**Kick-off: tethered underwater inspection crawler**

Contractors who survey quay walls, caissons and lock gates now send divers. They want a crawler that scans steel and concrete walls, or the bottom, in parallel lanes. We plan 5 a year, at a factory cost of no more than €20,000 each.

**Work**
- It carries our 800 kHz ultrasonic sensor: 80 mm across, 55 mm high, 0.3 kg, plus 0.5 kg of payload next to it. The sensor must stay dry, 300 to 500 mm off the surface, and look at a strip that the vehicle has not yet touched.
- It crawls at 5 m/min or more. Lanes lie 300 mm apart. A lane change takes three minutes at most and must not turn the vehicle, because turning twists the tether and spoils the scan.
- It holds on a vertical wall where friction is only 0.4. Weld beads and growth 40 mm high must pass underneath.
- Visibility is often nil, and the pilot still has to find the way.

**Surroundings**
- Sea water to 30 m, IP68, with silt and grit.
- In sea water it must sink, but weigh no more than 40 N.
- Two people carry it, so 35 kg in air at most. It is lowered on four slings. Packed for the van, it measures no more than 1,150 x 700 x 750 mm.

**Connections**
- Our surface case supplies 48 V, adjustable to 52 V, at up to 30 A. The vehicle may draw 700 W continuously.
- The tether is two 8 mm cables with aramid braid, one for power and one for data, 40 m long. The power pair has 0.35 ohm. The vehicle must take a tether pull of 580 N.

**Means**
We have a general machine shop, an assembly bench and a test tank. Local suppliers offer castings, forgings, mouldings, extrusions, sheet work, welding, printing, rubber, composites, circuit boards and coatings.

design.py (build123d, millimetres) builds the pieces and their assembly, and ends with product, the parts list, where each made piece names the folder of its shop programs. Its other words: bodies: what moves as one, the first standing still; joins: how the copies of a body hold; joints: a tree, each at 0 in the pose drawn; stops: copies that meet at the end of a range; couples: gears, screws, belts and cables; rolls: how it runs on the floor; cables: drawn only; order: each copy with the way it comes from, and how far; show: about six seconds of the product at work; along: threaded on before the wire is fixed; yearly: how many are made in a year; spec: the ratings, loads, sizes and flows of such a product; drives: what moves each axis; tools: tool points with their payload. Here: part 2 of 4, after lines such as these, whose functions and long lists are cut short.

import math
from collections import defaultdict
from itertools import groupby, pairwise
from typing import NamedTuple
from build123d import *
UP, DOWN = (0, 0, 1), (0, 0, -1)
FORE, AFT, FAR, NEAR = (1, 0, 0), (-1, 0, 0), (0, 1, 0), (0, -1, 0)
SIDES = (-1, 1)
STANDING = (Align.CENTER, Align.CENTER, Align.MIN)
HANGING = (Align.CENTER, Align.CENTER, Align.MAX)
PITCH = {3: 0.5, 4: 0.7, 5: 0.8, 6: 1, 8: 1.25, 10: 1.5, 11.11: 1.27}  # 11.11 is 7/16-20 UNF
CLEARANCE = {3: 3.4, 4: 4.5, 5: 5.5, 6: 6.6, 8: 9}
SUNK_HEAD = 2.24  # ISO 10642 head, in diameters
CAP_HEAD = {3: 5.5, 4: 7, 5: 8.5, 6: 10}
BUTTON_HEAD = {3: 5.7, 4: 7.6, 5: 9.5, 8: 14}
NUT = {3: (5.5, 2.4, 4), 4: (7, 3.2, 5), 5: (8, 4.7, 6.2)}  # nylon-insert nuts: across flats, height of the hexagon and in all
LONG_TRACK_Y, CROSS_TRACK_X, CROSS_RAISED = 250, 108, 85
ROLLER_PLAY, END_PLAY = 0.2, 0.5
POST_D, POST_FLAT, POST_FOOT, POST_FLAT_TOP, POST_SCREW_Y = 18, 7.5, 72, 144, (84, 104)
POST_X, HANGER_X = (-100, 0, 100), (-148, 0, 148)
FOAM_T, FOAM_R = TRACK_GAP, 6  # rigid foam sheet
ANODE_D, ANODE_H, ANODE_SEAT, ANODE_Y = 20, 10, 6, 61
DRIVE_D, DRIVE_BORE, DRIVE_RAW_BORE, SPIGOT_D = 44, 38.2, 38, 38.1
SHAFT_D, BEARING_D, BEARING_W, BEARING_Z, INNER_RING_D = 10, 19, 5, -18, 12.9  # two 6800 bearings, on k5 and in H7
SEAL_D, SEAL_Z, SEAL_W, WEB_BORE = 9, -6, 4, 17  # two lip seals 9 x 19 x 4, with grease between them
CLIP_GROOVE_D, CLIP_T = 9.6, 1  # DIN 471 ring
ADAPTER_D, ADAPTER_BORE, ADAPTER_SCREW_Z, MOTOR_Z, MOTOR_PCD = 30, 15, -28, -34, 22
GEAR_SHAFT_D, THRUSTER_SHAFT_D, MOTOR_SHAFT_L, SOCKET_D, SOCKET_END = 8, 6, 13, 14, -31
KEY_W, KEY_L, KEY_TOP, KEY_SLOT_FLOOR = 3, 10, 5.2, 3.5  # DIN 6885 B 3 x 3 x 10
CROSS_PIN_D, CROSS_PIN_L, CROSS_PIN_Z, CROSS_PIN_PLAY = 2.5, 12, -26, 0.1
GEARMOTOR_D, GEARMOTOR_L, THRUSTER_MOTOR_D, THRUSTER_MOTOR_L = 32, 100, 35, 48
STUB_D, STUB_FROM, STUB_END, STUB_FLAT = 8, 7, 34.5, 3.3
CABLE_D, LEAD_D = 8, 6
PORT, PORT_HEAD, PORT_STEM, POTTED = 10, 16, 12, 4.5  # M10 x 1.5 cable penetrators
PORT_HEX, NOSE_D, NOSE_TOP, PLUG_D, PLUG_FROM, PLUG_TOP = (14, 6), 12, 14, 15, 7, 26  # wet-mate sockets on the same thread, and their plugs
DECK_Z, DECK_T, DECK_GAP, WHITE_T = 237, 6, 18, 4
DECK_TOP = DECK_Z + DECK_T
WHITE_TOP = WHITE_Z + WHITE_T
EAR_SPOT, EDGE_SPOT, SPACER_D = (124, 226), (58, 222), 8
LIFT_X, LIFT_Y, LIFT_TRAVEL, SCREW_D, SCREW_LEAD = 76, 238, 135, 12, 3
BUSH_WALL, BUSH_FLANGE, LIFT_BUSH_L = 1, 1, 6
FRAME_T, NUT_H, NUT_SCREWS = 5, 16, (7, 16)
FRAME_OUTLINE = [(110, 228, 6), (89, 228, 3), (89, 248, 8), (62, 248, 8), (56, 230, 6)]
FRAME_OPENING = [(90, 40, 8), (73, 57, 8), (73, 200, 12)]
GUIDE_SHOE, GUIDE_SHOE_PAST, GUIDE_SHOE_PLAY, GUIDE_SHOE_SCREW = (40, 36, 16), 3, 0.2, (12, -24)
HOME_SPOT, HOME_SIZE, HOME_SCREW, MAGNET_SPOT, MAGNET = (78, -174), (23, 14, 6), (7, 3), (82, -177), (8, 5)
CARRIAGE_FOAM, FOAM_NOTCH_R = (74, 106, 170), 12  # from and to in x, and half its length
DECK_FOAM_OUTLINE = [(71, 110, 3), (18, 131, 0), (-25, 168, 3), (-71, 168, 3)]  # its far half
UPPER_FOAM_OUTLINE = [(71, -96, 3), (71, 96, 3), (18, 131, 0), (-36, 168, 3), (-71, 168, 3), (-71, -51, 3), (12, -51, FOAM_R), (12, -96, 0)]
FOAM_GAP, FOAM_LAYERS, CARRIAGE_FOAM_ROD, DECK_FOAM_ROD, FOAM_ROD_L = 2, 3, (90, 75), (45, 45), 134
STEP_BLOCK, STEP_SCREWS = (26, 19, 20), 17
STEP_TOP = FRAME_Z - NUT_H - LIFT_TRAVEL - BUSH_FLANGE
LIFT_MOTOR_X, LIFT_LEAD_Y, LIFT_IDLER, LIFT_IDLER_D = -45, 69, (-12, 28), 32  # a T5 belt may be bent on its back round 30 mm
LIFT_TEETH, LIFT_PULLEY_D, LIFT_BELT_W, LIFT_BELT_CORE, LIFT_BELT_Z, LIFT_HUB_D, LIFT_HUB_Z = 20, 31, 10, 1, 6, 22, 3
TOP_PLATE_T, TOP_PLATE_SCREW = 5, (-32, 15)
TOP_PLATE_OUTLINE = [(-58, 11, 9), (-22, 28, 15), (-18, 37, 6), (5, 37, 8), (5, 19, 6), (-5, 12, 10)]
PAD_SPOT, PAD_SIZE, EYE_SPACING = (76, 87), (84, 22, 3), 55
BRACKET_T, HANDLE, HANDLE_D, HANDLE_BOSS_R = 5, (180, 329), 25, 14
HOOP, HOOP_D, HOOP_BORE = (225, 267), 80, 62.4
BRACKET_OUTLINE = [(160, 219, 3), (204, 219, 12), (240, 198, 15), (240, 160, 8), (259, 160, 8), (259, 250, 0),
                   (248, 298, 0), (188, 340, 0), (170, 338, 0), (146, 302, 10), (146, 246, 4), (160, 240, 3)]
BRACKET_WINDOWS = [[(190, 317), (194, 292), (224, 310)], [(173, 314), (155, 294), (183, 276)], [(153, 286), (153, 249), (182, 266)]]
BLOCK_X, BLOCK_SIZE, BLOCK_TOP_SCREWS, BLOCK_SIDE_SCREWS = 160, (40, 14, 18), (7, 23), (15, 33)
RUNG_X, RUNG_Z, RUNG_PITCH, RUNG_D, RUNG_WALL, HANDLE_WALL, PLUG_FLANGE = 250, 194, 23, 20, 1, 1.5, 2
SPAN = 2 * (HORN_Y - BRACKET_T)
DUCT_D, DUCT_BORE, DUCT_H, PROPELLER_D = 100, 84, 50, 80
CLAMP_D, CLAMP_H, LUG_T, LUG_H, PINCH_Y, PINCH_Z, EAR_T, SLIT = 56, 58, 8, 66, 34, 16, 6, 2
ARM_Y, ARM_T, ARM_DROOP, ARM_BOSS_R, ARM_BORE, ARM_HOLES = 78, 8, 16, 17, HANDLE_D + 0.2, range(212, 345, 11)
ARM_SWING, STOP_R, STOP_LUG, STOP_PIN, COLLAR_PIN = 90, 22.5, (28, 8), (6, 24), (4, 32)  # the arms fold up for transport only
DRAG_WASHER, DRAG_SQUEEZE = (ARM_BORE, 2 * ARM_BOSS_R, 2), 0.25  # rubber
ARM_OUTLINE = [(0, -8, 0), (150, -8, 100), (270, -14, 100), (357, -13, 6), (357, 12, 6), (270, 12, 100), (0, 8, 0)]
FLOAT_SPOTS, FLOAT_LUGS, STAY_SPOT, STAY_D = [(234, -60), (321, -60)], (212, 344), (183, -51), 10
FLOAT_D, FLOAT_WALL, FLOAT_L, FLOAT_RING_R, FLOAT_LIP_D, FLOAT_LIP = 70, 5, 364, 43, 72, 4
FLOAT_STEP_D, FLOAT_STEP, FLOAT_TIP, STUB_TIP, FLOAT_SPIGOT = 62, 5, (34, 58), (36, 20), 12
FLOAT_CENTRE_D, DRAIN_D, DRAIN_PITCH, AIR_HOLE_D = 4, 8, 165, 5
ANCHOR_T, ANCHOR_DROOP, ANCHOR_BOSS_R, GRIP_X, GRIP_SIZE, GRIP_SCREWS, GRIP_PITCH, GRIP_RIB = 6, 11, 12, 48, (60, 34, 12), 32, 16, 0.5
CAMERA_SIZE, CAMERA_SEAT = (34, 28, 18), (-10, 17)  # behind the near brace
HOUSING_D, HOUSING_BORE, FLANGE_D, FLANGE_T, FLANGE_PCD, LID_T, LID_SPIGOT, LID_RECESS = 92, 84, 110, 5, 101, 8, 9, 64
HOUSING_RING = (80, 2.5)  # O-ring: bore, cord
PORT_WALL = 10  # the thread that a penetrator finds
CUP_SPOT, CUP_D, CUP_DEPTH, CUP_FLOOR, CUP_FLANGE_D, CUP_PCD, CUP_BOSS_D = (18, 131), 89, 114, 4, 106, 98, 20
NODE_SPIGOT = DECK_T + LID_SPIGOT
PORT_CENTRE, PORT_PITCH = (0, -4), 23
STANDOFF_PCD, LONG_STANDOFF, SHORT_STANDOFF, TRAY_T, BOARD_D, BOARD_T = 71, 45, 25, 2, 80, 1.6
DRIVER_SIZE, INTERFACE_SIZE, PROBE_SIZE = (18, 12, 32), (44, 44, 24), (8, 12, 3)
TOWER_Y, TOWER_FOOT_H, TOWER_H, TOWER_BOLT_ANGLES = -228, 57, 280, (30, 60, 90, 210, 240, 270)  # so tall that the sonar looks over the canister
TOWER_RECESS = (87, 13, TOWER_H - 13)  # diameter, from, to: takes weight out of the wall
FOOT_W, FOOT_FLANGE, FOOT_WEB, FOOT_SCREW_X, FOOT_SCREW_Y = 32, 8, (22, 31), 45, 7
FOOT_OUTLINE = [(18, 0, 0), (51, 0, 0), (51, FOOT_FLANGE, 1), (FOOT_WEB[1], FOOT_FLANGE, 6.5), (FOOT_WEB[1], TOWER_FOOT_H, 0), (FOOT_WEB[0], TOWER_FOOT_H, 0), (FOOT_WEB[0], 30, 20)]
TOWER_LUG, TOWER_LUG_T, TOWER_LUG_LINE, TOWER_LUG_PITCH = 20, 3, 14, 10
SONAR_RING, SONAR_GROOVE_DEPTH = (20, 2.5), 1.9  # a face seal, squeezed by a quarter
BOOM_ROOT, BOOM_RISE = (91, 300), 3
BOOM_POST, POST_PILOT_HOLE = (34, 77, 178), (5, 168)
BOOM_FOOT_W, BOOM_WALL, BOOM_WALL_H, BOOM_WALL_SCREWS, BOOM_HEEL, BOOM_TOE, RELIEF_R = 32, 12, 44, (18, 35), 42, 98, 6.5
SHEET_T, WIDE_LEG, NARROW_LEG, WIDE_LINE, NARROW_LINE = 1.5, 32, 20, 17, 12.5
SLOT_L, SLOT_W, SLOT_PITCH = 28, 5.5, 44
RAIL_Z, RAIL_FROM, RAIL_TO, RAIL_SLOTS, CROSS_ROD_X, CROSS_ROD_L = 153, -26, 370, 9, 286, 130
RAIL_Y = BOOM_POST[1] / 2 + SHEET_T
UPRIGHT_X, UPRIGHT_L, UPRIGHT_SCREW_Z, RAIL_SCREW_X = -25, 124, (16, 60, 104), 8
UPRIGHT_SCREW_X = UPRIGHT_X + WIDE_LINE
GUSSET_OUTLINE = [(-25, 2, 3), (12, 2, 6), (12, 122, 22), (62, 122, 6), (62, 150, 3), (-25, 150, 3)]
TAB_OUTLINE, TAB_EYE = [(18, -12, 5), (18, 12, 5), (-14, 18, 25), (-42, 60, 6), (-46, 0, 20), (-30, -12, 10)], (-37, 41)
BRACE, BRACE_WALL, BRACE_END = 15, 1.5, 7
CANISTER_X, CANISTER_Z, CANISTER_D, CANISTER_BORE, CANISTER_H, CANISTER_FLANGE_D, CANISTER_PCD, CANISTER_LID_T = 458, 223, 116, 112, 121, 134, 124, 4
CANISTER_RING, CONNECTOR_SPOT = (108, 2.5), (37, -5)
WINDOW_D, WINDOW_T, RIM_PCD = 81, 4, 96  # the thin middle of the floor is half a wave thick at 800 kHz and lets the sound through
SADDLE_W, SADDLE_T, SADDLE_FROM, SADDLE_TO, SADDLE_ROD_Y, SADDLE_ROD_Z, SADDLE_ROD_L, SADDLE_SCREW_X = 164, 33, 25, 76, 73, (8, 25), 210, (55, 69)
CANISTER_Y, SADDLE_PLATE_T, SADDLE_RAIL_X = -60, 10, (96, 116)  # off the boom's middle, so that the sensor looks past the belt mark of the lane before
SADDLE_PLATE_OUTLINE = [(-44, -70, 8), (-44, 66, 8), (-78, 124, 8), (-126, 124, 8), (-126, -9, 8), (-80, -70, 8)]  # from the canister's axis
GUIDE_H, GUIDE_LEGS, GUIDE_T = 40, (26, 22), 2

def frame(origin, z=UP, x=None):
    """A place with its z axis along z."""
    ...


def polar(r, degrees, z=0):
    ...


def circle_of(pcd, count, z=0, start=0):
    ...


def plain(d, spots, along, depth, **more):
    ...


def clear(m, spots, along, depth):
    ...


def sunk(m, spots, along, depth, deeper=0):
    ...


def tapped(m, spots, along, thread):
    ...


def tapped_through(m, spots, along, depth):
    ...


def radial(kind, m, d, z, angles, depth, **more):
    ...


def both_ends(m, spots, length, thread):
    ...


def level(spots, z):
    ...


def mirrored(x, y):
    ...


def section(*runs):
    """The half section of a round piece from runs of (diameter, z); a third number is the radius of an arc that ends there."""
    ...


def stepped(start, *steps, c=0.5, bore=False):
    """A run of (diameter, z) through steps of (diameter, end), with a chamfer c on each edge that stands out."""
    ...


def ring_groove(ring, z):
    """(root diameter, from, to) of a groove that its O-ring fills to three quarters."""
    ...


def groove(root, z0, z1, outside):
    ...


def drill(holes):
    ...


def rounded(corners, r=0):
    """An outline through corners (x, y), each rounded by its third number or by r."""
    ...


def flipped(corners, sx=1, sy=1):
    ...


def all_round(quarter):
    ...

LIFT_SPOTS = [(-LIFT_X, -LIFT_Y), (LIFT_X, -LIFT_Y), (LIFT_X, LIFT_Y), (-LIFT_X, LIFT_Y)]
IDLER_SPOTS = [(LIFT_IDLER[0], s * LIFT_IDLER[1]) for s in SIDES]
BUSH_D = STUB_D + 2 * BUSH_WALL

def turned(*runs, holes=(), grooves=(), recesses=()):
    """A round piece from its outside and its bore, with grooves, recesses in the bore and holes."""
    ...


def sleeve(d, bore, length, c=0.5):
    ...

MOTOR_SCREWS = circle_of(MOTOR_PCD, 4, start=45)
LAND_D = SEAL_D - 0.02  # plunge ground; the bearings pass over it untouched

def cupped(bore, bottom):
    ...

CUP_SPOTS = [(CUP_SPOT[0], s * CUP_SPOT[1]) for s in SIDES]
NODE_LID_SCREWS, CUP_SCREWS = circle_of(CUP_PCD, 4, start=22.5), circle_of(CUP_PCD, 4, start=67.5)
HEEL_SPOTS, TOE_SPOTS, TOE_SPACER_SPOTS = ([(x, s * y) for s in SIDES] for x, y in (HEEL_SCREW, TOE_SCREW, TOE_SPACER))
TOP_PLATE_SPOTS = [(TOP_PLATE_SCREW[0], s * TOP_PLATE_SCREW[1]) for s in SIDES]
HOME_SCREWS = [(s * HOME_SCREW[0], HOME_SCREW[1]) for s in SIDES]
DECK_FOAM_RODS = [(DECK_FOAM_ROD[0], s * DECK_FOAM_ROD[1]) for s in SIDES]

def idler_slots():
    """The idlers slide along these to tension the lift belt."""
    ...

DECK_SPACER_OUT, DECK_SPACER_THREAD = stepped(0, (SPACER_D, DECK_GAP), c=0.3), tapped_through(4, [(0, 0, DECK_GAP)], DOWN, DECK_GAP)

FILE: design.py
LIFT_IDLER_ROLLER = sleeve(LIFT_IDLER_D, SPACER_D + ROLLER_PLAY, DECK_GAP - 2 * END_PLAY)


def make_deck_spacer():
    """Screwed to the black deck from below, before the white one goes on; two are the idlers' axles."""
    return turned(DECK_SPACER_OUT, holes=DECK_SPACER_THREAD)


def make_lift_idler():
    return turned(*LIFT_IDLER_ROLLER)


TOP_PLATE_SCREW_HOLES = clear(3, level(TOP_PLATE_SPOTS, TOP_PLATE_T), DOWN, TOP_PLATE_T)
TOP_PLATE_HOLES = TOP_PLATE_SCREW_HOLES + plain(BUSH_D, [(LIFT_MOTOR_X, 0, TOP_PLATE_T)], DOWN, TOP_PLATE_T, ream=True)


def make_bearing_plate():
    """Steadies the lift drive's shaft above its pulley."""
    with BuildPart() as plate:
        with BuildSketch():
            add(rounded(TOP_PLATE_OUTLINE + flipped(TOP_PLATE_OUTLINE, 1, -1)))
            idler_slots()
        extrude(amount=TOP_PLATE_T)
        drill(TOP_PLATE_HOLES)
    return plate.part


PAD_HOLES = clear(4, [(0, 0, PAD_SIZE[2])], DOWN, PAD_SIZE[2]) + clear(5, [(0, s * EYE_SPACING / 2, PAD_SIZE[2]) for s in SIDES], DOWN, PAD_SIZE[2])


def make_eye_pad():
    with BuildPart() as pad:
        with BuildSketch():
            SlotOverall(*PAD_SIZE[:2], rotation=90)
        extrude(amount=PAD_SIZE[2])
        drill(PAD_HOLES)
    return pad.part


FRAME_POST_HOLES = sunk(6, [(s * (CROSS_TRACK_X - POST_FLAT), y, FRAME_T) for s in SIDES for y in HANGER_X], DOWN, FRAME_T)
FRAME_NUT_HOLES = sunk(4, [(x, y, FRAME_T) for s in SIDES for x, y in mirrored(LIFT_X + s * NUT_SCREWS[0], LIFT_Y - NUT_SCREWS[1])], DOWN, FRAME_T)
GUIDE_SHOE_Y, GUIDE_SHOE_SCREWS = LONG_TRACK_Y - POST_FLAT, [(s * GUIDE_SHOE_SCREW[0], GUIDE_SHOE_SCREW[1]) for s in SIDES]
FRAME_SHOE_HOLES = sunk(4, [(x, s * (GUIDE_SHOE_Y + y), FRAME_T) for s in SIDES for x, y in GUIDE_SHOE_SCREWS], DOWN, FRAME_T)
CARRIAGE_FOAM_RODS = mirrored(*CARRIAGE_FOAM_ROD)
FRAME_HOLES = (FRAME_POST_HOLES + FRAME_NUT_HOLES + FRAME_SHOE_HOLES + tapped_through(4, level(CARRIAGE_FOAM_RODS, FRAME_T), DOWN, FRAME_T)
               + plain(MAGNET[0] + 0.1, [(*MAGNET_SPOT, FRAME_T)], DOWN, FRAME_T))


def make_carriage_frame():
    with BuildPart() as plate:
        with BuildSketch():
            add(rounded(all_round(FRAME_OUTLINE)))
            add(rounded(all_round(FRAME_OPENING)), mode=Mode.SUBTRACT)
            with Locations(*LIFT_SPOTS):
                Circle((SCREW_D + 1) / 2, mode=Mode.SUBTRACT)
        extrude(amount=FRAME_T)
        drill(FRAME_HOLES)
    return plate.part


GUIDE_SHOE_HOLES = tapped(4, level(GUIDE_SHOE_SCREWS, GUIDE_SHOE[2]), DOWN, 11)


def make_guide_shoe():
    """A fork that slides on a middle deck post, whose axis is the origin; the two take the side loads off the lead screws."""
    length, depth, height = GUIDE_SHOE
    with BuildPart() as shoe:
        with BuildSketch():
            with Locations((0, GUIDE_SHOE_PAST - depth / 2)):
                RectangleRounded(length, depth, 3)
            with Locations((0, depth / 2)):
                SlotCenterToCenter(depth, POST_D + 2 * GUIDE_SHOE_PLAY, rotation=90, mode=Mode.SUBTRACT)
        extrude(amount=height)
        drill(GUIDE_SHOE_HOLES)
    return shoe.part


CARRIAGE_FOAM_HOLES = clear(4, level(CARRIAGE_FOAM_RODS[:2], FOAM_T), DOWN, FOAM_T)


def make_carriage_float():
    """One layer of the block behind a cross track, notched for its posts."""
    inner, outer, reach = CARRIAGE_FOAM
    with BuildPart() as block:
        with BuildSketch():
            add(rounded([(outer, -reach), (outer, reach), (inner, reach), (inner, -reach)], 3))
            with Locations(*[(CROSS_TRACK_X - POST_FLAT, y) for y in HANGER_X]):
                Circle(FOAM_NOTCH_R, mode=Mode.SUBTRACT)
        extrude(amount=FOAM_T)
        drill(CARRIAGE_FOAM_HOLES)
    return block.part


DECK_FOAM_HOLES = clear(4, level(DECK_FOAM_RODS, FOAM_T), DOWN, FOAM_T) + plain(PLUG_D + 1, level([*IDLER_SPOTS, (LIFT_MOTOR_X, LIFT_LEAD_Y)], FOAM_T), DOWN, FOAM_T)


def deck_float(outline, round_cups):
    """A layer of the block under the deck, inside the carriage; its holes let a key reach the idlers and the lift's plug through."""
    with BuildPart() as block:
        with BuildSketch():
            add(rounded(outline))
            with Locations(*CUP_SPOTS):
                Circle(round_cups / 2 + FOAM_GAP, mode=Mode.SUBTRACT)
            with Locations((LIFT_MOTOR_X - DRIVE_D / 2, 0)):
                SlotCenterToCenter(DRIVE_D, DRIVE_D + 2 * FOAM_GAP, mode=Mode.SUBTRACT)
        extrude(amount=FOAM_T)
        drill(DECK_FOAM_HOLES)
    return block.part


def make_deck_float():
    return deck_float(DECK_FOAM_OUTLINE + flipped(DECK_FOAM_OUTLINE, 1, -1), CUP_D)


def make_upper_deck_float():
    """Clears the cups' flanges and the data tether."""
    return deck_float(UPPER_FOAM_OUTLINE, CUP_FLANGE_D)


STEP_HOLES = plain(BUSH_D, [(0, LONG_TRACK_Y - LIFT_Y, STEP_BLOCK[2])], DOWN, STEP_BLOCK[2], ream=True) + tapped(3, [(s * STEP_SCREWS / 2, 0, STEP_BLOCK[2] / 2) for s in SIDES], FAR, 7.5)


def make_step_block():
    """Carries the foot of a lead screw."""
    with BuildPart() as block:
        Box(*STEP_BLOCK, align=(Align.CENTER, Align.MIN, Align.MIN))
        drill(STEP_HOLES)
    return block.part


# End frames and floats

BLOCK_SIDE_HOLES = clear(5, [(x, -BLOCK_SIZE[1], 0) for x in BLOCK_SIDE_SCREWS], FAR, BLOCK_SIZE[1])
BLOCK_HOLES = BLOCK_SIDE_HOLES + tapped_through(5, [(x, -BLOCK_SIZE[1] / 2, BLOCK_SIZE[2] / 2) for x in BLOCK_TOP_SCREWS], DOWN, BLOCK_SIZE[2])
BLOCK_Z = DECK_Z - BLOCK_SIZE[2] / 2


def make_corner_block():
    with BuildPart() as block:
        Box(*BLOCK_SIZE, align=(Align.MIN, Align.MAX, Align.CENTER))
        drill(BLOCK_HOLES)
    return block.part


def from_hoop(spots):
    return [(x - HOOP[0], z - HOOP[1], *r) for x, z, *r in spots]


RUNG_SPOTS = [(RUNG_X, RUNG_Z + k * RUNG_PITCH) for k in (-1, 0, 1)]
BRACKET_HOLES = (clear(5, level(from_hoop(RUNG_SPOTS), BRACKET_T), DOWN, BRACKET_T) + clear(8, level(from_hoop([HANDLE]), BRACKET_T), DOWN, BRACKET_T)
                 + tapped_through(5, level(from_hoop([(BLOCK_X + x, BLOCK_Z) for x in BLOCK_SIDE_SCREWS]), BRACKET_T), DOWN, BRACKET_T))


def make_corner_bracket():
    with BuildPart() as bracket:
        with BuildSketch():
            add(rounded(from_hoop(BRACKET_OUTLINE)))
            Circle(HOOP_D / 2)
            with Locations(*from_hoop([HANDLE])):
                Circle(HANDLE_BOSS_R)
            Circle(HOOP_BORE / 2, mode=Mode.SUBTRACT)
            add([rounded(from_hoop(window), 3) for window in BRACKET_WINDOWS], mode=Mode.SUBTRACT)
        extrude(amount=BRACKET_T)
        drill(BRACKET_HOLES)
    return bracket.part


CROSS_TUBE_L = SPAN - 2 * PLUG_FLANGE


def tube(d, wall, length):
    with BuildPart() as piece:
        with BuildSketch():
            Circle(d / 2)
            Circle(d / 2 - wall, mode=Mode.SUBTRACT)
        extrude(amount=length)
    return piece.part


def make_rung():
    return tube(RUNG_D, RUNG_WALL, CROSS_TUBE_L)


def make_front_handle():
    return tube(HANDLE_D, HANDLE_WALL, CROSS_TUBE_L)


COLLAR_Y = {s: -ARM_Y - ARM_T / 2 + s * (ARM_T + DRAG_WASHER[2] - DRAG_SQUEEZE) for s in SIDES}  # the middles of the collars beside the near arm
REAR_HANDLE_HOLES = plain(COLLAR_PIN[0], [(0, HANDLE_D / 2, CROSS_TUBE_L / 2 + y) for y in COLLAR_Y.values()], NEAR, HANDLE_D)


def make_rear_handle():
    """It floods through the collars' pins."""
    return turned(*sleeve(HANDLE_D, HANDLE_D - 2 * HANDLE_WALL, CROSS_TUBE_L, c=0), holes=REAR_HANDLE_HOLES)


def plug(d, wall, m, thread):
    """Bonded in; its thread is blind, so that rungs and front handle stay dry and float."""
    return stepped(-thread - 4 * PITCH[m] - 4, (d - 2 * wall - 0.1, -PLUG_FLANGE), (d, 0), c=0.4), tapped(m, [(0, 0, 0)], DOWN, thread)


RUNG_PLUG, HANDLE_PLUG = plug(RUNG_D, RUNG_WALL, 5, 14), plug(HANDLE_D, HANDLE_WALL, 8, 13.5)


def make_rung_plug():
    return turned(RUNG_PLUG[0], holes=RUNG_PLUG[1])


def make_handle_plug():
    return turned(HANDLE_PLUG[0], holes=HANDLE_PLUG[1])


GRIP_SCREW_SPOTS = [(s * GRIP_SCREWS / 2, 0) for s in SIDES]
ANCHOR_HOLES = clear(8, [(0, 0, ANCHOR_T)], DOWN, ANCHOR_T) + tapped_through(5, [(GRIP_X + x, y, ANCHOR_T) for x, y in GRIP_SCREW_SPOTS], DOWN, ANCHOR_T)
GRIP_HOLES = clear(5, level(GRIP_SCREW_SPOTS, 0), UP, GRIP_SIZE[2])


def make_tether_anchor():
    """Lies under the far bolt of the front handle, and leads the tethers' pull into the frame."""
    length, width, _ = GRIP_SIZE
    half = [(GRIP_X + length / 2, width / 2, 3), (GRIP_X - length / 2, width / 2, 20), (-ANCHOR_BOSS_R, ANCHOR_BOSS_R, 10)]
    with BuildPart() as plate:
        extrude(rounded(half + flipped(half, 1, -1)), ANCHOR_T)
        drill(ANCHOR_HOLES)
    return plate.part


def make_tether_clamp():
    """One of two halves. Closed, their ribs squeeze each jacket by 1 mm on to its aramid braid; the mouths are flared."""
    length, width, height = GRIP_SIZE
    ribs = [(CABLE_D - 2 * GRIP_RIB * bite, k * length / 6 + z) for k in range(-2, 3) for z, bite in ((-2, 0), (-1, 1), (1, 1), (2, 0))]
    with BuildPart(mode=Mode.PRIVATE) as way:
        revolve(section([(CABLE_D + 4, -length / 2), (CABLE_D, 5 - length / 2), *ribs, (CABLE_D, length / 2 - 5), (CABLE_D + 4, length / 2)]), Axis.Z)
    with BuildPart() as half:
        with BuildSketch():
            RectangleRounded(length, width, 2)
        extrude(amount=height)
        with Locations(*[frame((0, s * GRIP_PITCH / 2, height), FORE) for s in SIDES]):
            add(way.part, mode=Mode.SUBTRACT)
        drill(GRIP_HOLES)
    return half.part


PINCH_EAR = 7


def slit_collar(x, y, bore, reach):
    """Opens a collar in the sketch, with two ears below it."""
    with Locations((x, y - reach)):
        RectangleRounded(2 * PINCH_EAR + SLIT, 14, 2)
        Rectangle(SLIT, 2 * reach, mode=Mode.SUBTRACT)
    with Locations((x, y)):
        Circle(bore / 2, mode=Mode.SUBTRACT)


def pinch_holes(x, y, second=tapped_through):
    return clear(4, [(x - PINCH_EAR - SLIT / 2, y, ARM_T / 2)], FORE, PINCH_EAR + SLIT / 2) + second(4, [(x + PINCH_EAR + SLIT / 2, y, ARM_T / 2)], AFT, PINCH_EAR + SLIT / 2)


ARM_EARS, FLOAT_EARS = ARM_BOSS_R + 4, FLOAT_RING_R + 4
ARM_PINCH = pinch_holes(0, -ARM_EARS - 1)
ARM_ROW = plain(STOP_PIN[0], [(STOP_R, 0, ARM_T)], DOWN, ARM_T, ream=True) + clear(4, [(x, 0, ARM_T) for x in ARM_HOLES], DOWN, ARM_T)


def make_float_arm():
    """Its slit boss is clamped to the rear handle at any angle; the floats hang from two holes of the row."""
    with BuildPart() as arm:
        with BuildSketch():
            add(rounded(ARM_OUTLINE))
            Circle(ARM_BOSS_R)
            slit_collar(0, 0, ARM_BORE, ARM_EARS)
        extrude(amount=ARM_T)
        drill(ARM_ROW + ARM_PINCH)
    return arm.part


STOP_TURN = (180 - ARM_SWING) / 2
COLLAR_PIN_HOLE = plain(COLLAR_PIN[0], [(0, -ARM_BOSS_R, ARM_T / 2)], FAR, 2 * ARM_BOSS_R)


def make_stop_collar():
    """Pinned to the handle; a dowel through the near arm meets one of its lugs at each end of the swing."""
    reach, width = STOP_LUG
    with BuildPart() as collar:
        with BuildSketch():
            Circle(ARM_BOSS_R)
            for s in SIDES:
                with Locations(Rot(0, 0, s * STOP_TURN) * Pos(s * reach / 2, -(STOP_PIN[0] + width) / 2)):
                    RectangleRounded(reach, width, 1.5)
            Circle(ARM_BORE / 2, mode=Mode.SUBTRACT)
        extrude(amount=ARM_T)
        drill(COLLAR_PIN_HOLE)
    return collar.part


FLOAT_PINCH = [pinch_holes(x, y - FLOAT_EARS - 1, clear) for x, y in FLOAT_SPOTS]
FLOAT_CLAMP_HOLES = clear(4, [(x, 0, ARM_T) for x in FLOAT_LUGS] + [(*STAY_SPOT, ARM_T)], DOWN, ARM_T) + [hole for pair in FLOAT_PINCH for hole in pair]


def make_float_clamp():
    (inner, y), (outer, _) = FLOAT_SPOTS
    (a, b), (stay_x, stay_y) = FLOAT_LUGS, STAY_SPOT
    with BuildPart() as clamp:
        with BuildSketch():
            add(rounded([(stay_x - 12, stay_y - 8, 7), (inner, y - 20, 0), (outer, y - 20, 0), (outer + 38, y + 16, 0), (b + 8, 10, 7), (b - 10, 10, 7),
                         (outer - 30, y + 34, 15), (inner + 20, y + 38, 15), (a + 9, 10, 7), (a - 10, 10, 7)]))
            with Locations(*FLOAT_SPOTS):
                Circle(FLOAT_RING_R)
            for spot in FLOAT_SPOTS:
                slit_collar(*spot, FLOAT_D + 0.1, FLOAT_EARS)
        extrude(amount=ARM_T)
        drill(FLOAT_CLAMP_HOLES)
    return clamp.part


STAY_L = 2 * (ARM_Y + ARM_T)
STAY_HOLES = both_ends(4, [(0, 0)], STAY_L, 9.5)


def make_float_stay():
    return turned([(STAY_D, 0), (STAY_D, STAY_L)], holes=STAY_HOLES)


SHORT_FLOAT_L = SPAN - 2 * FLOAT_LIP


def make_float_tube():
    return tube(FLOAT_D, FLOAT_WALL, FLOAT_L)


FENDER_HOLES = (plain(DRAIN_D, [(0, FLOAT_D / 2, FLOAT_L / 2 + k * DRAIN_PITCH) for k in (-1, 0, 1)], NEAR, FLOAT_WALL + 1)
                + plain(AIR_HOLE_D, [(0, -FLOAT_D / 2, FLOAT_L / 2 + DRAIN_PITCH)], FAR, FLOAT_WALL + 1))


def make_fender_tube():
    """The outer tube guards the stern. It floods, for its lift so far aft would put the bow down."""
    return turned(*sleeve(FLOAT_D, FLOAT_D - 2 * FLOAT_WALL, FLOAT_L, c=0), holes=FENDER_HOLES)


def make_short_float_tube():
    return tube(FLOAT_D, FLOAT_WALL, SHORT_FLOAT_L)


def float_cap(tip_d, tip):
    """A hollow stepped cone with a spigot for the tube, and a centre in its tip."""
    spigot, shoulder = FLOAT_D - 2 * FLOAT_WALL - 0.1, FLOAT_LIP + FLOAT_STEP
    outside = stepped(-FLOAT_SPIGOT, (spigot, 0), (FLOAT_LIP_D, FLOAT_LIP), (FLOAT_STEP_D, shoulder), c=1) + [(FLOAT_STEP_D - 6, shoulder), (tip_d, tip - 1), (tip_d - 2, tip)]
    return outside, [(spigot - 8, -FLOAT_SPIGOT), (spigot - 16, shoulder - 4), (tip_d - 6, tip - 5), (0, tip - 5)]


FLOAT_CAP, STUB_CAP = float_cap(*FLOAT_TIP), float_cap(*STUB_TIP)


def centred_cap(outside, inside):
    tip = outside[-1][1]
    return turned(outside, inside + [(0, tip - FLOAT_CENTRE_D / 2), (FLOAT_CENTRE_D, tip)])


def make_float_cap():
    return centred_cap(*FLOAT_CAP)


def make_short_float_cap():
    return centred_cap(*STUB_CAP)


CAMERA_SCREWS = [(CAMERA_SEAT[0] - 11, s * 7) for s in SIDES]
CAMERA_CLAMP_HOLES = clear(3, level(CAMERA_SCREWS, CAMERA_SEAT[1] - 4), UP, 4)
CAMERA_PINCH_HOLE = clear(3, [(EAR_T, 0, -20)], AFT, 2 * EAR_T)


def make_camera_clamp():
    with BuildPart() as clamp:
        with BuildSketch(Plane.XZ):
            Circle(HANDLE_D / 2 + 3.5)
            with Locations((0, -18)):
                RectangleRounded(2 * EAR_T, 15, 2)
        extrude(amount=8, both=True)
        with Locations((CAMERA_SEAT[0], 0, CAMERA_SEAT[1])):
            Box(CAMERA_SIZE[0] - 2, CAMERA_SIZE[1] - 4, 4, align=HANGING)
        Cylinder((HANDLE_D + 0.1) / 2, CAMERA_SIZE[1], rotation=(90, 0, 0), mode=Mode.SUBTRACT)
        with Locations((0, 0, -18)):
            Box(SLIT, CAMERA_SIZE[1], 20, mode=Mode.SUBTRACT)
        drill(CAMERA_CLAMP_HOLES + CAMERA_PINCH_HOLE)
    return clamp.part


# Pressure housings: z from the joint between flange and lid

RING_SEAT = -LID_SPIGOT / 2


def cup(d, bore, flange, depth, boss=None):
    floor = -depth - CUP_FLOOR
    start = (-depth - PORT_WALL, (boss, floor)) if boss else (floor,)
    return stepped(*start, (d, -FLANGE_T), (flange, 0), c=0.6), [(0, -depth), (bore, -depth), (bore, -2), (bore + 1.5, 0)]


def lid(d, bore, thickness, hollow, wall=PORT_WALL, spigot=LID_SPIGOT):
    return stepped(-spigot, (bore - 0.1, 0), (d, thickness), c=0.8), [(hollow + 1, -spigot), (hollow, 0.5 - spigot), (hollow, thickness - wall), (0, thickness - wall)]


CUP_OUT, CUP_IN = cup(CUP_D, HOUSING_BORE, CUP_FLANGE_D, CUP_DEPTH, CUP_BOSS_D)
CUP_FLANGE_HOLES, CUP_VENT = clear(3, level(CUP_SCREWS, -FLANGE_T), UP, FLANGE_T), tapped_through(PORT, [(0, 0, -CUP_DEPTH - PORT_WALL)], UP, PORT_WALL)
CUP_HOLES = CUP_FLANGE_HOLES + CUP_VENT
LID_OUT, LID_IN = lid(FLANGE_D, HOUSING_BORE, LID_T, LID_RECESS)
LID_GROOVE = ring_groove(HOUSING_RING, RING_SEAT)
NODE_LID_OUT, NODE_LID_IN = lid(CUP_FLANGE_D, HOUSING_BORE, FLANGE_T, LID_RECESS, spigot=NODE_SPIGOT)
NODE_LID_GROOVE = ring_groove(HOUSING_RING, RING_SEAT - DECK_T)
PORT_SPOTS = [(PORT_CENTRE[0] + x, PORT_CENTRE[1] + y) for x, y, _ in circle_of(2 * PORT_PITCH, 6) + [(0, 0, 0)]]
STANDOFF_SPOTS = circle_of(STANDOFF_PCD, 3, start=90)
NODE_FLANGE_HOLES = clear(3, level(NODE_LID_SCREWS, FLANGE_T), DOWN, FLANGE_T)
NODE_LID_HOLES = NODE_FLANGE_HOLES + tapped_through(PORT, level(PORT_SPOTS, FLANGE_T), DOWN, PORT_WALL) + tapped(3, level(STANDOFF_SPOTS, -NODE_SPIGOT), UP, 7.5)


def make_node_cup():
    """Comes off downward once the foam under the deck is off, and leaves board, fuses and drivers hanging from the lid."""
    return turned(CUP_OUT, cupped(CUP_IN, CUP_OUT[0][1]), holes=CUP_HOLES)


def make_node_lid():
    """Stays on the black deck; its spigot reaches through to the cup."""
    return turned(NODE_LID_OUT, NODE_LID_IN + [(0, FLANGE_T)], holes=NODE_LID_HOLES, grooves=[NODE_LID_GROOVE])


TRAY_WAY_D = 9


def make_driver_tray():
    """Takes the drivers' heat to the lid; a cable way lies under each penetrator."""
    with BuildPart() as tray:
        with BuildSketch():
            Circle(BOARD_D / 2)
            with Locations(*PORT_SPOTS):
                Circle(TRAY_WAY_D / 2, mode=Mode.SUBTRACT)
            with Locations(*STANDOFF_SPOTS):
                Circle(CLEARANCE[3] / 2, mode=Mode.SUBTRACT)
        extrude(amount=TRAY_T)
    return tray.part


BOARD_HOLE_D = 3.2


def make_node_board():
    with BuildPart() as board:
        with BuildSketch():
            Circle(BOARD_D / 2)
            with Locations(*STANDOFF_SPOTS):
                Circle(BOARD_HOLE_D / 2, mode=Mode.SUBTRACT)
        extrude(amount=BOARD_T)
    return board.part


TOWER_SCREWS = circle_of(FLANGE_PCD, 12, start=15)
TOWER_FLANGE = [(FLANGE_D - 1.2, 0), (FLANGE_D, 0.6), (FLANGE_D, FLANGE_T), (HOUSING_D, FLANGE_T)]
TOWER_OUT = TOWER_FLANGE + [(d, TOWER_H - z) for d, z in TOWER_FLANGE[::-1]]
TOWER_IN = [(HOUSING_BORE + 1.5, 0), (HOUSING_BORE, 2), (HOUSING_BORE, TOWER_H - 2), (HOUSING_BORE + 1.5, TOWER_H)]
TOWER_BOLTS = [polar(FLANGE_PCD / 2, a) for a in TOWER_BOLT_ANGLES]
TOWER_HOLES = clear(3, TOWER_SCREWS, UP, FLANGE_T) + clear(4, TOWER_BOLTS, UP, FLANGE_T) + clear(3, level(TOWER_SCREWS, TOWER_H), DOWN, FLANGE_T)
TOWER_LID_HOLES = clear(3, level(TOWER_SCREWS, LID_T), DOWN, LID_T) + tapped_through(PORT, [(0, 0, LID_T)], DOWN, PORT_WALL)
SONAR_GROOVE = (SONAR_RING[0], SONAR_RING[0] + 2.72 * SONAR_RING[1])  # the sea presses the ring against the inner wall
TOWER_PORT_SPOTS = [(s * PORT_PITCH / 2, k * PORT_PITCH) for k in (-1, 0, 1) for s in SIDES]
BASE_BOLT_HOLES = clear(4, [(x, -y, LID_T) for x, y, _ in TOWER_BOLTS], DOWN, LID_T)
TOWER_BASE_HOLES = (BASE_BOLT_HOLES + tapped_through(3, level(TOWER_SCREWS, LID_T), DOWN, LID_T) + tapped_through(PORT, level(TOWER_PORT_SPOTS, LID_T), DOWN, PORT_WALL)
                    + tapped_through(4, level(mirrored(FOOT_SCREW_X, FOOT_SCREW_Y), LID_T), DOWN, LID_T) + tapped(3, level(STANDOFF_SPOTS, -LID_SPIGOT), UP, 7.5))


def make_tower_tube():
    return turned(TOWER_OUT, TOWER_IN, holes=TOWER_HOLES, recesses=[TOWER_RECESS])


def housing_lid(holes):
    return turned(LID_OUT, LID_IN + [(0, LID_T)], holes=holes, grooves=[LID_GROOVE])


def make_tower_lid():
    """An O-ring in its face seals the sonar's stem."""
    with BuildPart() as cover:
        add(housing_lid(TOWER_LID_HOLES))
        with BuildSketch(Plane.XY.offset(LID_T)):
            Circle(SONAR_GROOVE[1] / 2)
            Circle(SONAR_GROOVE[0] / 2, mode=Mode.SUBTRACT)
        extrude(amount=-SONAR_GROOVE_DEPTH, mode=Mode.SUBTRACT)
    return cover.part


def make_tower_base():
    return housing_lid(TOWER_BASE_HOLES)


FOOT_SCREW_LINES, LUG_SCREW_LINES = [FOOT_W / 2 + s * FOOT_SCREW_Y for s in SIDES], [FOOT_W / 2 + k * TOWER_LUG_PITCH for k in (-1, 0, 1)]
FOOT_HOLES = (clear(4, [(FOOT_SCREW_X, 0, z) for z in FOOT_SCREW_LINES], FAR, FOOT_FLANGE + 1)
              + tapped_through(4, [(FOOT_WEB[1], TOWER_FOOT_H - TOWER_LUG_LINE, z) for z in LUG_SCREW_LINES], AFT, FOOT_WEB[1] - FOOT_WEB[0]))


def make_tower_foot():
    with BuildPart() as foot:
        extrude(rounded(FOOT_OUTLINE), FOOT_W)
        drill(FOOT_HOLES)
    return foot.part


LUG_BASE_HOLES = clear(4, [(FOOT_SCREW_X - FOOT_WEB[1], TOWER_LUG_T, z) for z in FOOT_SCREW_LINES], NEAR, TOWER_LUG_T)
LUG_FOOT_HOLES = clear(4, [(TOWER_LUG_T, TOWER_LUG_LINE, z) for z in LUG_SCREW_LINES], AFT, TOWER_LUG_T)


def make_tower_lug():
    """An angle that goes under the base on the bench, and is then screwed to a foot from the side."""
    with BuildPart() as lug:
        with BuildSketch():
            Rectangle(TOWER_LUG, TOWER_LUG_T, align=Align.MIN)
            Rectangle(TOWER_LUG_T, TOWER_LUG, align=Align.MIN)
        extrude(amount=FOOT_W)
        drill(LUG_BASE_HOLES + LUG_FOOT_HOLES)
    return lug.part


CANISTER_SCREWS = circle_of(CANISTER_PCD, 12, start=-5)
WINDOW_Z, RIM_Z = WINDOW_T - CANISTER_H, PORT_WALL - CANISTER_H
CANISTER_OUT, CANISTER_BORED = cup(CANISTER_D, CANISTER_BORE, CANISTER_FLANGE_D, CANISTER_H - CUP_FLOOR)
CANISTER_IN = [(0, WINDOW_Z), (WINDOW_D, WINDOW_Z), (WINDOW_D, RIM_Z), (CANISTER_BORE, RIM_Z), *CANISTER_BORED[2:]]
SENSOR_SCREWS = circle_of(RIM_PCD, 3)
CANISTER_VENT = tapped_through(PORT, [polar(RIM_PCD / 2, 60, -CANISTER_H)], UP, PORT_WALL)
CANISTER_ANODE_HOLE = tapped(4, [polar(RIM_PCD / 2, 180, -CANISTER_H)], UP, 5.5)
JACK_HOLES = tapped_through(3, circle_of(CANISTER_PCD, 2, start=100), DOWN, FLANGE_T)  # two of the lid's screws, run up through these, push it off
CANISTER_HOLES = tapped_through(3, CANISTER_SCREWS, DOWN, FLANGE_T) + JACK_HOLES + tapped(3, level(SENSOR_SCREWS, RIM_Z), DOWN, 6) + CANISTER_VENT + CANISTER_ANODE_HOLE
CANISTER_LID_OUT, CANISTER_LID_IN = lid(CANISTER_FLANGE_D, CANISTER_BORE, CANISTER_LID_T, CANISTER_BORE - 10, wall=CANISTER_LID_T)
CANISTER_GROOVE = ring_groove(CANISTER_RING, RING_SEAT)
CONNECTOR_THREAD = 11.11  # 7/16-20 UNF, for a micro wet-mate bulkhead
CANISTER_LID_HOLES = clear(3, level(CANISTER_SCREWS, CANISTER_LID_T), DOWN, CANISTER_LID_T) + plain(11.3, [(*CONNECTOR_SPOT, CANISTER_LID_T)], DOWN, CANISTER_LID_T)


def make_canister():
    """The thick rim of its floor carries the sensor, the vent plug and an anode, and keeps the window nearly flat."""
    return turned(CANISTER_OUT, cupped(CANISTER_IN, -CANISTER_H), holes=CANISTER_HOLES)

def make_canister_lid():
    return turned(CANISTER_LID_OUT, CANISTER_LID_IN + [(0, CANISTER_LID_T)], holes=CANISTER_LID_HOLES, grooves=[CANISTER_GROOVE])


# Boom


def on_seat(x, z):
    """A point of the boom in the plane of its foot, whose origin lies on the white deck under the post."""
    along, up = polar(x, BOOM_RISE), polar(z, BOOM_RISE + 90)
    return (along[0] + up[0], BOOM_ROOT[1] - WHITE_TOP + along[1] + up[1])


POST_BACK = -BOOM_POST[0] / 2
BOOM_WALL_HOLES = clear(6, [(*on_seat(POST_BACK - BOOM_WALL, z), BOOM_FOOT_W / 2) for z in BOOM_WALL_SCREWS], polar(1, BOOM_RISE), BOOM_WALL + 1)
BOOM_FOOT_HOLES = (BOOM_WALL_HOLES + clear(4, [(x - BOOM_ROOT[0], 0, BOOM_FOOT_W / 2 + y) for x, y in HEEL_SPOTS], FAR, FOOT_FLANGE + 1)
                   + tapped(4, [(x - BOOM_ROOT[0], 0, BOOM_FOOT_W / 2 + y) for x, y in TOE_SPOTS], FAR, 9.5))


def make_boom_foot():
    """Its seat and wall tilt the boom up."""
    heel, toe, wall = BOOM_HEEL - BOOM_ROOT[0], BOOM_TOE - BOOM_ROOT[0], POST_BACK - BOOM_WALL
    with BuildPart() as foot:
        with BuildSketch():
            add(rounded([(heel, 0), (toe, 0), on_seat(-POST_BACK, -10), on_seat(-POST_BACK, 0), on_seat(POST_BACK, 0), on_seat(POST_BACK, BOOM_WALL_H), (*on_seat(wall, BOOM_WALL_H), 3),
                         (on_seat(wall, FOOT_FLANGE + WHITE_TOP - BOOM_ROOT[1])[0], FOOT_FLANGE, RELIEF_R), (heel, FOOT_FLANGE, 1)]))
            with Locations(on_seat(POST_BACK + 0.65 * RELIEF_R, 0.65 * RELIEF_R)):
                Circle(RELIEF_R, mode=Mode.SUBTRACT)  # the corner between them is relieved for the cutter
        extrude(amount=BOOM_FOOT_W)
        drill(BOOM_FOOT_HOLES)
    return foot.part


def web_line(side):
    """The near rail lies with its wide leg flat, the far one with it upright: the height of the slots in the web."""
    return RAIL_Z - (NARROW_LINE if side < 0 else WIDE_LINE)


def flange_line(side):
    return side * (RAIL_Y + (WIDE_LINE if side < 0 else NARROW_LINE))


def post_side_holes(side):
    spots = [(UPRIGHT_SCREW_X, z) for z in UPRIGHT_SCREW_Z] + [(s * RAIL_SCREW_X, web_line(side)) for s in SIDES]
    face, inward = side * BOOM_POST[1] / 2, (0, -side, 0)
    return tapped(5, [(x, face, z) for x, z in spots], inward, 19) + plain(3, [(POST_PILOT_HOLE[0], face, POST_PILOT_HOLE[1])], inward, 8, blind=True)


BOOM_POST_HOLES = tapped(6, [(POST_BACK, 0, z) for z in BOOM_WALL_SCREWS], FORE, 20) + post_side_holes(-1) + post_side_holes(1)


def make_boom_post():
    with BuildPart() as block:
        Box(*BOOM_POST, align=STANDING)
        drill(BOOM_POST_HOLES)
    return block.part


def bent_angle(wide, narrow, t):
    """The section of a sheet bent square, with its outer corner at the origin."""
    return rounded([(0, 0, 2 * t), (-wide, 0, 0), (-wide, -t, 0), (-t, -t, t), (-t, -narrow, 0), (0, -narrow, 0)])


def slotted_angle(start, end, slots, rod_holes=()):
    with BuildPart() as angle:
        extrude(Plane.YZ.offset(start) * bent_angle(WIDE_LEG, NARROW_LEG, SHEET_T), end - start, dir=FORE)
        for leg, line in ((Plane.XY, WIDE_LINE), (Plane.XZ, NARROW_LINE)):
            with BuildSketch(leg):
                with Locations(*[(x, -line) for x in slots]):
                    SlotOverall(SLOT_L, SLOT_W)
                for x in rod_holes:
                    with Locations((x, -NARROW_LINE)):
                        Circle(SLOT_W / 2)
            extrude(amount=SHEET_T, both=True, mode=Mode.SUBTRACT)
    return angle.part


RAIL = (RAIL_FROM, RAIL_TO, [k * SLOT_PITCH for k in range(RAIL_SLOTS)], [CROSS_ROD_X])
UPRIGHT = (-UPRIGHT_L / 2, UPRIGHT_L / 2, [k * SLOT_PITCH for k in (-1, 0, 1)], [])


def make_boom_rail():
    return slotted_angle(*RAIL)


def make_boom_upright():
    return slotted_angle(*UPRIGHT)


def make_boom_gusset():
    with BuildPart() as gusset:
        with BuildSketch():
            add(rounded(GUSSET_OUTLINE))
            with Locations(*[(UPRIGHT_SCREW_X, z) for z in UPRIGHT_SCREW_Z]):
                Circle(SLOT_W / 2, mode=Mode.SUBTRACT)
            with Locations(*[(x, (web_line(-1) + web_line(1)) / 2) for x in (-RAIL_SCREW_X, RAIL_SCREW_X, SLOT_PITCH)]):
                SlotCenterToCenter(WIDE_LINE - NARROW_LINE, SLOT_W, rotation=90, mode=Mode.SUBTRACT)
        extrude(amount=SHEET_T)
    return gusset.part


def make_stay_tab():
    """Lies on a rail's tail and takes the wire stays."""
    with BuildPart() as tab:
        with BuildSketch():
            add(rounded(TAB_OUTLINE))
            with Locations(TAB_EYE, *[(s * RAIL_SCREW_X, 0) for s in SIDES]):
                Circle(SLOT_W / 2, mode=Mode.SUBTRACT)
        extrude(amount=SHEET_T)
    return tab.part


BRACE_FOOT, BRACE_HEAD = (UPRIGHT_SCREW_X, UPRIGHT_SCREW_Z[0]), (CROSS_ROD_X, RAIL_Z - NARROW_LINE)
BRACE_SPAN = math.dist(BRACE_FOOT, BRACE_HEAD)
BRACE_HOLES = clear(5, [(x, 0, BRACE / 2) for x in (0, BRACE_SPAN)], DOWN, BRACE)


def make_boom_brace():
    with BuildPart() as brace:
        with BuildSketch(Plane.YZ.offset(-BRACE_END)):
            Rectangle(BRACE, BRACE)
            Rectangle(BRACE - 2 * BRACE_WALL, BRACE - 2 * BRACE_WALL, mode=Mode.SUBTRACT)
        extrude(amount=BRACE_SPAN + 2 * BRACE_END)
        drill(BRACE_HOLES)
    return brace.part


SADDLE_ROD_SPOTS = [(s * SADDLE_ROD_Y, z) for s in SIDES for z in SADDLE_ROD_Z]
SADDLE_SCREW_SPOTS = [(-x, flange_line(s), 0) for s in SIDES for x in SADDLE_SCREW_X]
SADDLE_HOLES = clear(4, [(-SADDLE_TO, y, z) for y, z in SADDLE_ROD_SPOTS], FORE, SADDLE_TO - SADDLE_FROM) + tapped(5, SADDLE_SCREW_SPOTS, UP, 16)


def make_saddle():
    """The two are milled alike; the inner one is screwed to the plate below it."""
    with BuildPart() as saddle:
        with BuildSketch():
            with Locations((-SADDLE_TO, 0)):
                Rectangle(SADDLE_TO - SADDLE_FROM, SADDLE_W, align=(Align.MIN, Align.CENTER))
            Circle(CANISTER_D / 2, mode=Mode.SUBTRACT)
        extrude(amount=SADDLE_T)
        drill(SADDLE_HOLES)
    return saddle.part


SADDLE_RAIL_SPOTS = [(-x, flange_line(s) - CANISTER_Y) for s in SIDES for x in SADDLE_RAIL_X]
SADDLE_PLATE_HOLES = clear(5, level(SADDLE_SCREW_SPOTS + SADDLE_RAIL_SPOTS, SADDLE_PLATE_T), DOWN, SADDLE_PLATE_T)


def make_saddle_plate():
    """Lies on the ends of the rails and carries the canister to one side of them."""
    with BuildPart() as plate:
        with BuildSketch():
            add(rounded(SADDLE_PLATE_OUTLINE))
            Circle(CANISTER_D / 2 + 1, mode=Mode.SUBTRACT)
        extrude(amount=SADDLE_PLATE_T)
        drill(SADDLE_PLATE_HOLES)
    return plate.part


GUIDE_LINE = 15


def make_cable_guide():
    """Held by two saddle rods; it keeps the canister's cable off the saddle's edge."""
    with BuildPart() as guide:
        extrude(Plane.YZ * bent_angle(*GUIDE_LEGS, GUIDE_T), GUIDE_H, dir=FORE)
        with Locations(*[(z, -GUIDE_LINE, 0) for z in SADDLE_ROD_Z]):
            Hole(CLEARANCE[4] / 2, GUIDE_T)
    return guide.part


# Bought parts


def hexagon(across, z, height, mode=Mode.ADD):
    with BuildSketch(Plane.XY.offset(z)) as sketch:
        RegularPolygon(across / 2, 6, major_radius=False)
    extrude(sketch.sketch, height, mode=mode)


def make_cap_screw(m, length):
    with BuildPart() as screw:
        revolve(section([(0.8 * m, -length), (m, 0.1 * m - length), (m, 0), (CAP_HEAD[m], 0), (CAP_HEAD[m], 0.9 * m), (0.9 * CAP_HEAD[m], m)]), Axis.Z)
        hexagon(0.8 * m, 0.45 * m, m, Mode.SUBTRACT)
    return screw.part


def make_button_screw(m, length):
    with BuildPart() as screw:
        revolve(section([(0.8 * m, -length), (m, 0.1 * m - length), (m, 0), (BUTTON_HEAD[m], 0), (BUTTON_HEAD[m], 0.08 * m), (0.85 * m, 0.55 * m, m)]), Axis.Z)
        hexagon(0.62 * m, 0.2 * m, m, Mode.SUBTRACT)
    return screw.part


def make_sunk_screw(m, length):
    with BuildPart() as screw:
        revolve(section([(0.8 * m, -length), (m, 0.1 * m - length), (m, (1 - SUNK_HEAD) * m / 2), (SUNK_HEAD * m, 0)]), Axis.Z)
        hexagon(0.64 * m, -0.44 * m, m, Mode.SUBTRACT)
    return screw.part


def make_set_screw(m, length):
    with BuildPart() as screw:
        revolve(section([(0.78 * m, -length), (m, 0.12 * m - length), (m, 0)]), Axis.Z)
        hexagon(m / 2, -0.45 * m, m, Mode.SUBTRACT)
    return screw.part


def make_nut(m):
    with BuildPart() as nut:
        across, height, in_all = NUT[m]
        hexagon(across, 0, height)
        revolve(section([(0.94 * across, height), (0.8 * across, in_all)]), Axis.Z)
        Hole(m / 2)
    return nut.part


def make_washer(bore, d, t):
    return tube(d, (d - bore) / 2, t)


def make_rod(m, length):
    return turned([(m, -length), (m, 0)])


def make_o_ring(bore, cord):
    with BuildPart() as ring:
        Torus((bore + cord) / 2, cord / 2)
    return ring.part


def make_bush(bore, length, flange):
    """Flanged polymer bush; the flange stands on z = 0."""
    return turned([(bore + 2 * BUSH_WALL, -length), (bore + 2 * BUSH_WALL, 0), (flange, 0), (flange, BUSH_FLANGE)], [(bore + 0.06, -length), (bore + 0.06, BUSH_FLANGE)])


def make_inner_ring():
    return tube(INNER_RING_D, (INNER_RING_D - SHAFT_D) / 2, BEARING_W)


def make_outer_ring():
    race = BEARING_D - 3
    return turned([(BEARING_D, 0), (BEARING_D, BEARING_W)], [(race, 0), (race, 0.3), (INNER_RING_D + 0.1, 0.3), (INNER_RING_D + 0.1, BEARING_W - 0.3), (race, BEARING_W - 0.3), (race, BEARING_W)])


def make_circlip():
    with BuildPart() as clip:
        with BuildSketch():
            with Locations((-0.4, 0)):
                Circle(CLIP_GROOVE_D / 2 + 1.4)
            with Locations(*[polar(CLIP_GROOVE_D / 2 + 1.5, s * 22) for s in SIDES]):
                Circle(1.65)
                Circle(0.75, mode=Mode.SUBTRACT)
            Circle(CLIP_GROOVE_D / 2, mode=Mode.SUBTRACT)
            Rectangle(BEARING_D, 1.8, align=(Align.MIN, Align.CENTER), mode=Mode.SUBTRACT)
        extrude(amount=CLIP_T)
    return clip.part


def make_lip_seal():
    """Its open side faces the water."""
    with BuildPart() as seal:
        revolve(section([(BEARING_D, 0), (BEARING_D, SEAL_W)], [(SEAL_D + 1.2, 0), (LAND_D, 2.4), (LAND_D, 3.2), (SEAL_D + 1, SEAL_W)]), Axis.Z)
        groove(SEAL_D + 3.5, 1.2, SEAL_W, BEARING_D - 3.5)
    return seal.part


MOTOR_THREADS = tapped(3, MOTOR_SCREWS, DOWN, 5.5)
MOTOR_CAVITY = 20


def motor_case(outside, shaft):
    """Front face at z = 0, with a pilot and four M3 holes; its inside is not drawn."""
    end = outside[0][1]
    return turned(outside + [(ADAPTER_BORE - 0.04, 0), (ADAPTER_BORE - 0.04, 2)], [(0, end), (0, -MOTOR_CAVITY), (shaft + 0.06, -MOTOR_CAVITY), (shaft + 0.06, 2)], holes=MOTOR_THREADS)


def make_gearmotor():
    """Encoder, motor and planetary gearhead, from the tail."""
    return motor_case(stepped(-GEARMOTOR_L, (GEARMOTOR_D - 6, 12 - GEARMOTOR_L), (GEARMOTOR_D - 2, -38), (GEARMOTOR_D, 0)), GEAR_SHAFT_D)


def make_thruster_motor():
    return motor_case(stepped(-THRUSTER_MOTOR_L, (THRUSTER_MOTOR_D, 0), c=1), THRUSTER_SHAFT_D)


def make_gearmotor_shaft():
    """With its key."""
    with BuildPart() as shaft:
        revolve(section(stepped(0.1 - MOTOR_CAVITY, (GEAR_SHAFT_D, MOTOR_SHAFT_L), c=0.3)), Axis.Z)
        with Locations((0, 0, MOTOR_SHAFT_L - 0.5)):
            Box(KEY_TOP, KEY_W - 0.02, KEY_L, align=(Align.MIN, Align.CENTER, Align.MAX))
    return shaft.part


def make_thruster_motor_shaft():
    return turned(stepped(0.1 - MOTOR_CAVITY, (THRUSTER_SHAFT_D, MOTOR_SHAFT_L), c=0.3), holes=plain(CROSS_PIN_D, [(THRUSTER_SHAFT_D / 2, 0, CROSS_PIN_Z - MOTOR_Z)], AFT, THRUSTER_SHAFT_D))


def make_spring_pin(d, length):
    """Drawn as driven in: it is 0.3 larger when free."""
    return turned(stepped(-length / 2, (d, length / 2), c=0.2), [(0.6 * d, s * length / 2) for s in SIDES])


def make_dowel(d, length):
    return turned(stepped(0, (d, length), c=0.6))


def make_magnet():
    return turned(stepped(0, MAGNET, c=0.2))


HOME_HOLES = plain(BOARD_HOLE_D, level(HOME_SCREWS, HOME_SIZE[2]), DOWN, HOME_SIZE[2])


def make_home_switch():
    with BuildPart() as switch:
        Box(*HOME_SIZE, align=STANDING)
        fillet(switch.edges().filter_by(Axis.Z), 1.5)
        drill(HOME_HOLES)
    return switch.part


def make_anode():
    return turned(stepped(0, (ANODE_D, ANODE_H), c=1), [(CLEARANCE[4], 0), (CLEARANCE[4], ANODE_SEAT), (CAP_HEAD[4] + 1, ANODE_SEAT), (CAP_HEAD[4] + 1, ANODE_H)])


PROPELLER_HUB = (22, STUB_END - STUB_FROM)
PROPELLER_SCREW = radial(tapped_through, 3, PROPELLER_HUB[0], 4, [0], 8)


def make_propeller(hand):
    """Three twisted blades, of 55 mm pitch."""
    d, length = PROPELLER_HUB
    with BuildPart() as blade:
        for r, chord in ((8, 14), (20, 26), (31, 28), (PROPELLER_D / 2 - 1, 15)):
            with BuildSketch(Plane.YZ.offset(r)):
                with Locations((0, length / 2 + 1)):
                    Rectangle(chord, 1.6, rotation=hand * math.degrees(math.atan(55 / (math.tau * r))))
        loft(ruled=True)
    with BuildPart() as propeller:
        revolve(section([(d, 0), (d, length - 6), (d - 8, length)], [(STUB_D, 0), (STUB_D, length)]), Axis.Z)
        with PolarLocations(0, 3, start_angle=60):
            add(blade.part)
        drill(PROPELLER_SCREW)
    return propeller.part


def make_penetrator(cable=6.2):
    """M10 potted cable penetrator; the head stands on z = 0."""
    # The cable and its resin fill the bore, and an O-ring lies under the head: neither is drawn
    with BuildPart() as port:
        revolve(section([(PORT, -PORT_STEM), (PORT, 0), (13, 0), (13, PORT_HEAD - 1), (11, PORT_HEAD)], [(6.2, -PORT_STEM), (6.2, 4), (cable + 0.2, 4.1), (cable + 0.2, PORT_HEAD)]), Axis.Z)
        hexagon(PORT_HEX[0], 0, PORT_HEX[1])
        revolve(section([(6.2, 0), (6.2, 4), (cable + 0.2, 4.1), (cable + 0.2, 6)]), Axis.Z, mode=Mode.SUBTRACT)
    return port.part


def port_fitting(above):
    """A hexagon on an M10 stem; above is the run of (diameter, z) over it. Its O-ring is not drawn."""
    with BuildPart() as port:
        revolve(section([(PORT, -PORT_STEM), (PORT, 0), (above[0][0], 0), *above]), Axis.Z)
        hexagon(PORT_HEX[0], 0, PORT_HEX[1])
    return port.part


def make_vent_plug():
    return port_fitting([(12, 11), (10, 12)])


def make_depth_sensor():
    return port_fitting([(13, 12), (11, 13), (5, 13), (5, 11)])


def make_socket():
    """Its key and contacts are not drawn."""
    return port_fitting([(NOSE_D, NOSE_TOP - 0.5), (NOSE_D - 1, NOSE_TOP)])


def make_plug():
    """Drawn in one with its fluted locking sleeve, which stands on z = 0."""
    height, nose = PLUG_TOP - PLUG_FROM, NOSE_TOP - PLUG_FROM
    with BuildPart() as plug_body:
        revolve(section(stepped(0, (PLUG_D, height - 4), (PLUG_D - 4, height)), [(NOSE_D, 0), (NOSE_D, nose), (0, nose), (0, height)]), Axis.Z)
        with Locations((0, 0, nose + 1)), PolarLocations(PLUG_D / 2 + 0.3, 8):
            Cylinder(1, height, align=STANDING, mode=Mode.SUBTRACT)
    return plug_body.part


def make_leak_probe():
    with BuildPart() as probe:
        Box(*PROBE_SIZE, align=STANDING)
    return probe.part


SCREW_FOOT, SCREW_SHOULDERS = STEP_TOP - LIFT_BUSH_L - 2, (STEP_TOP + BUSH_FLANGE, DECK_Z - BUSH_FLANGE - END_PLAY)


def make_lead_screw():
    """Tr12x3 with machined ends; z counts from its lower shoulder."""
    low, high = SCREW_SHOULDERS
    with BuildPart() as screw:
        revolve(section(stepped(SCREW_FOOT - low, (STUB_D, 0), (SCREW_D, high - low), (STUB_D, WHITE_TOP - END_PLAY - low), c=0.3)), Axis.Z)
        with Locations((STUB_FLAT, 0, DECK_TOP + 1 - low)):
            Box(STUB_D, STUB_D, 8, align=(Align.MIN, Align.CENTER, Align.MIN), mode=Mode.SUBTRACT)
    return screw.part


NUT_THREADS = tapped(4, [(s * NUT_SCREWS[0], NUT_SCREWS[1], 0) for s in SIDES], DOWN, 11)


def make_lift_nut():
    with BuildPart() as nut:
        with BuildSketch():
            with Locations((0, 6)):
                RectangleRounded(24, 32, 3)
            Circle((SCREW_D + 0.5) / 2, mode=Mode.SUBTRACT)  # DIN 103 leaves 0.25 over the crests
        extrude(amount=-NUT_H)
        drill(NUT_THREADS)
    return nut.part


LIFT_PULLEY_SCREW = radial(tapped_through, 4, LIFT_HUB_D, LIFT_HUB_Z, [0], 8)
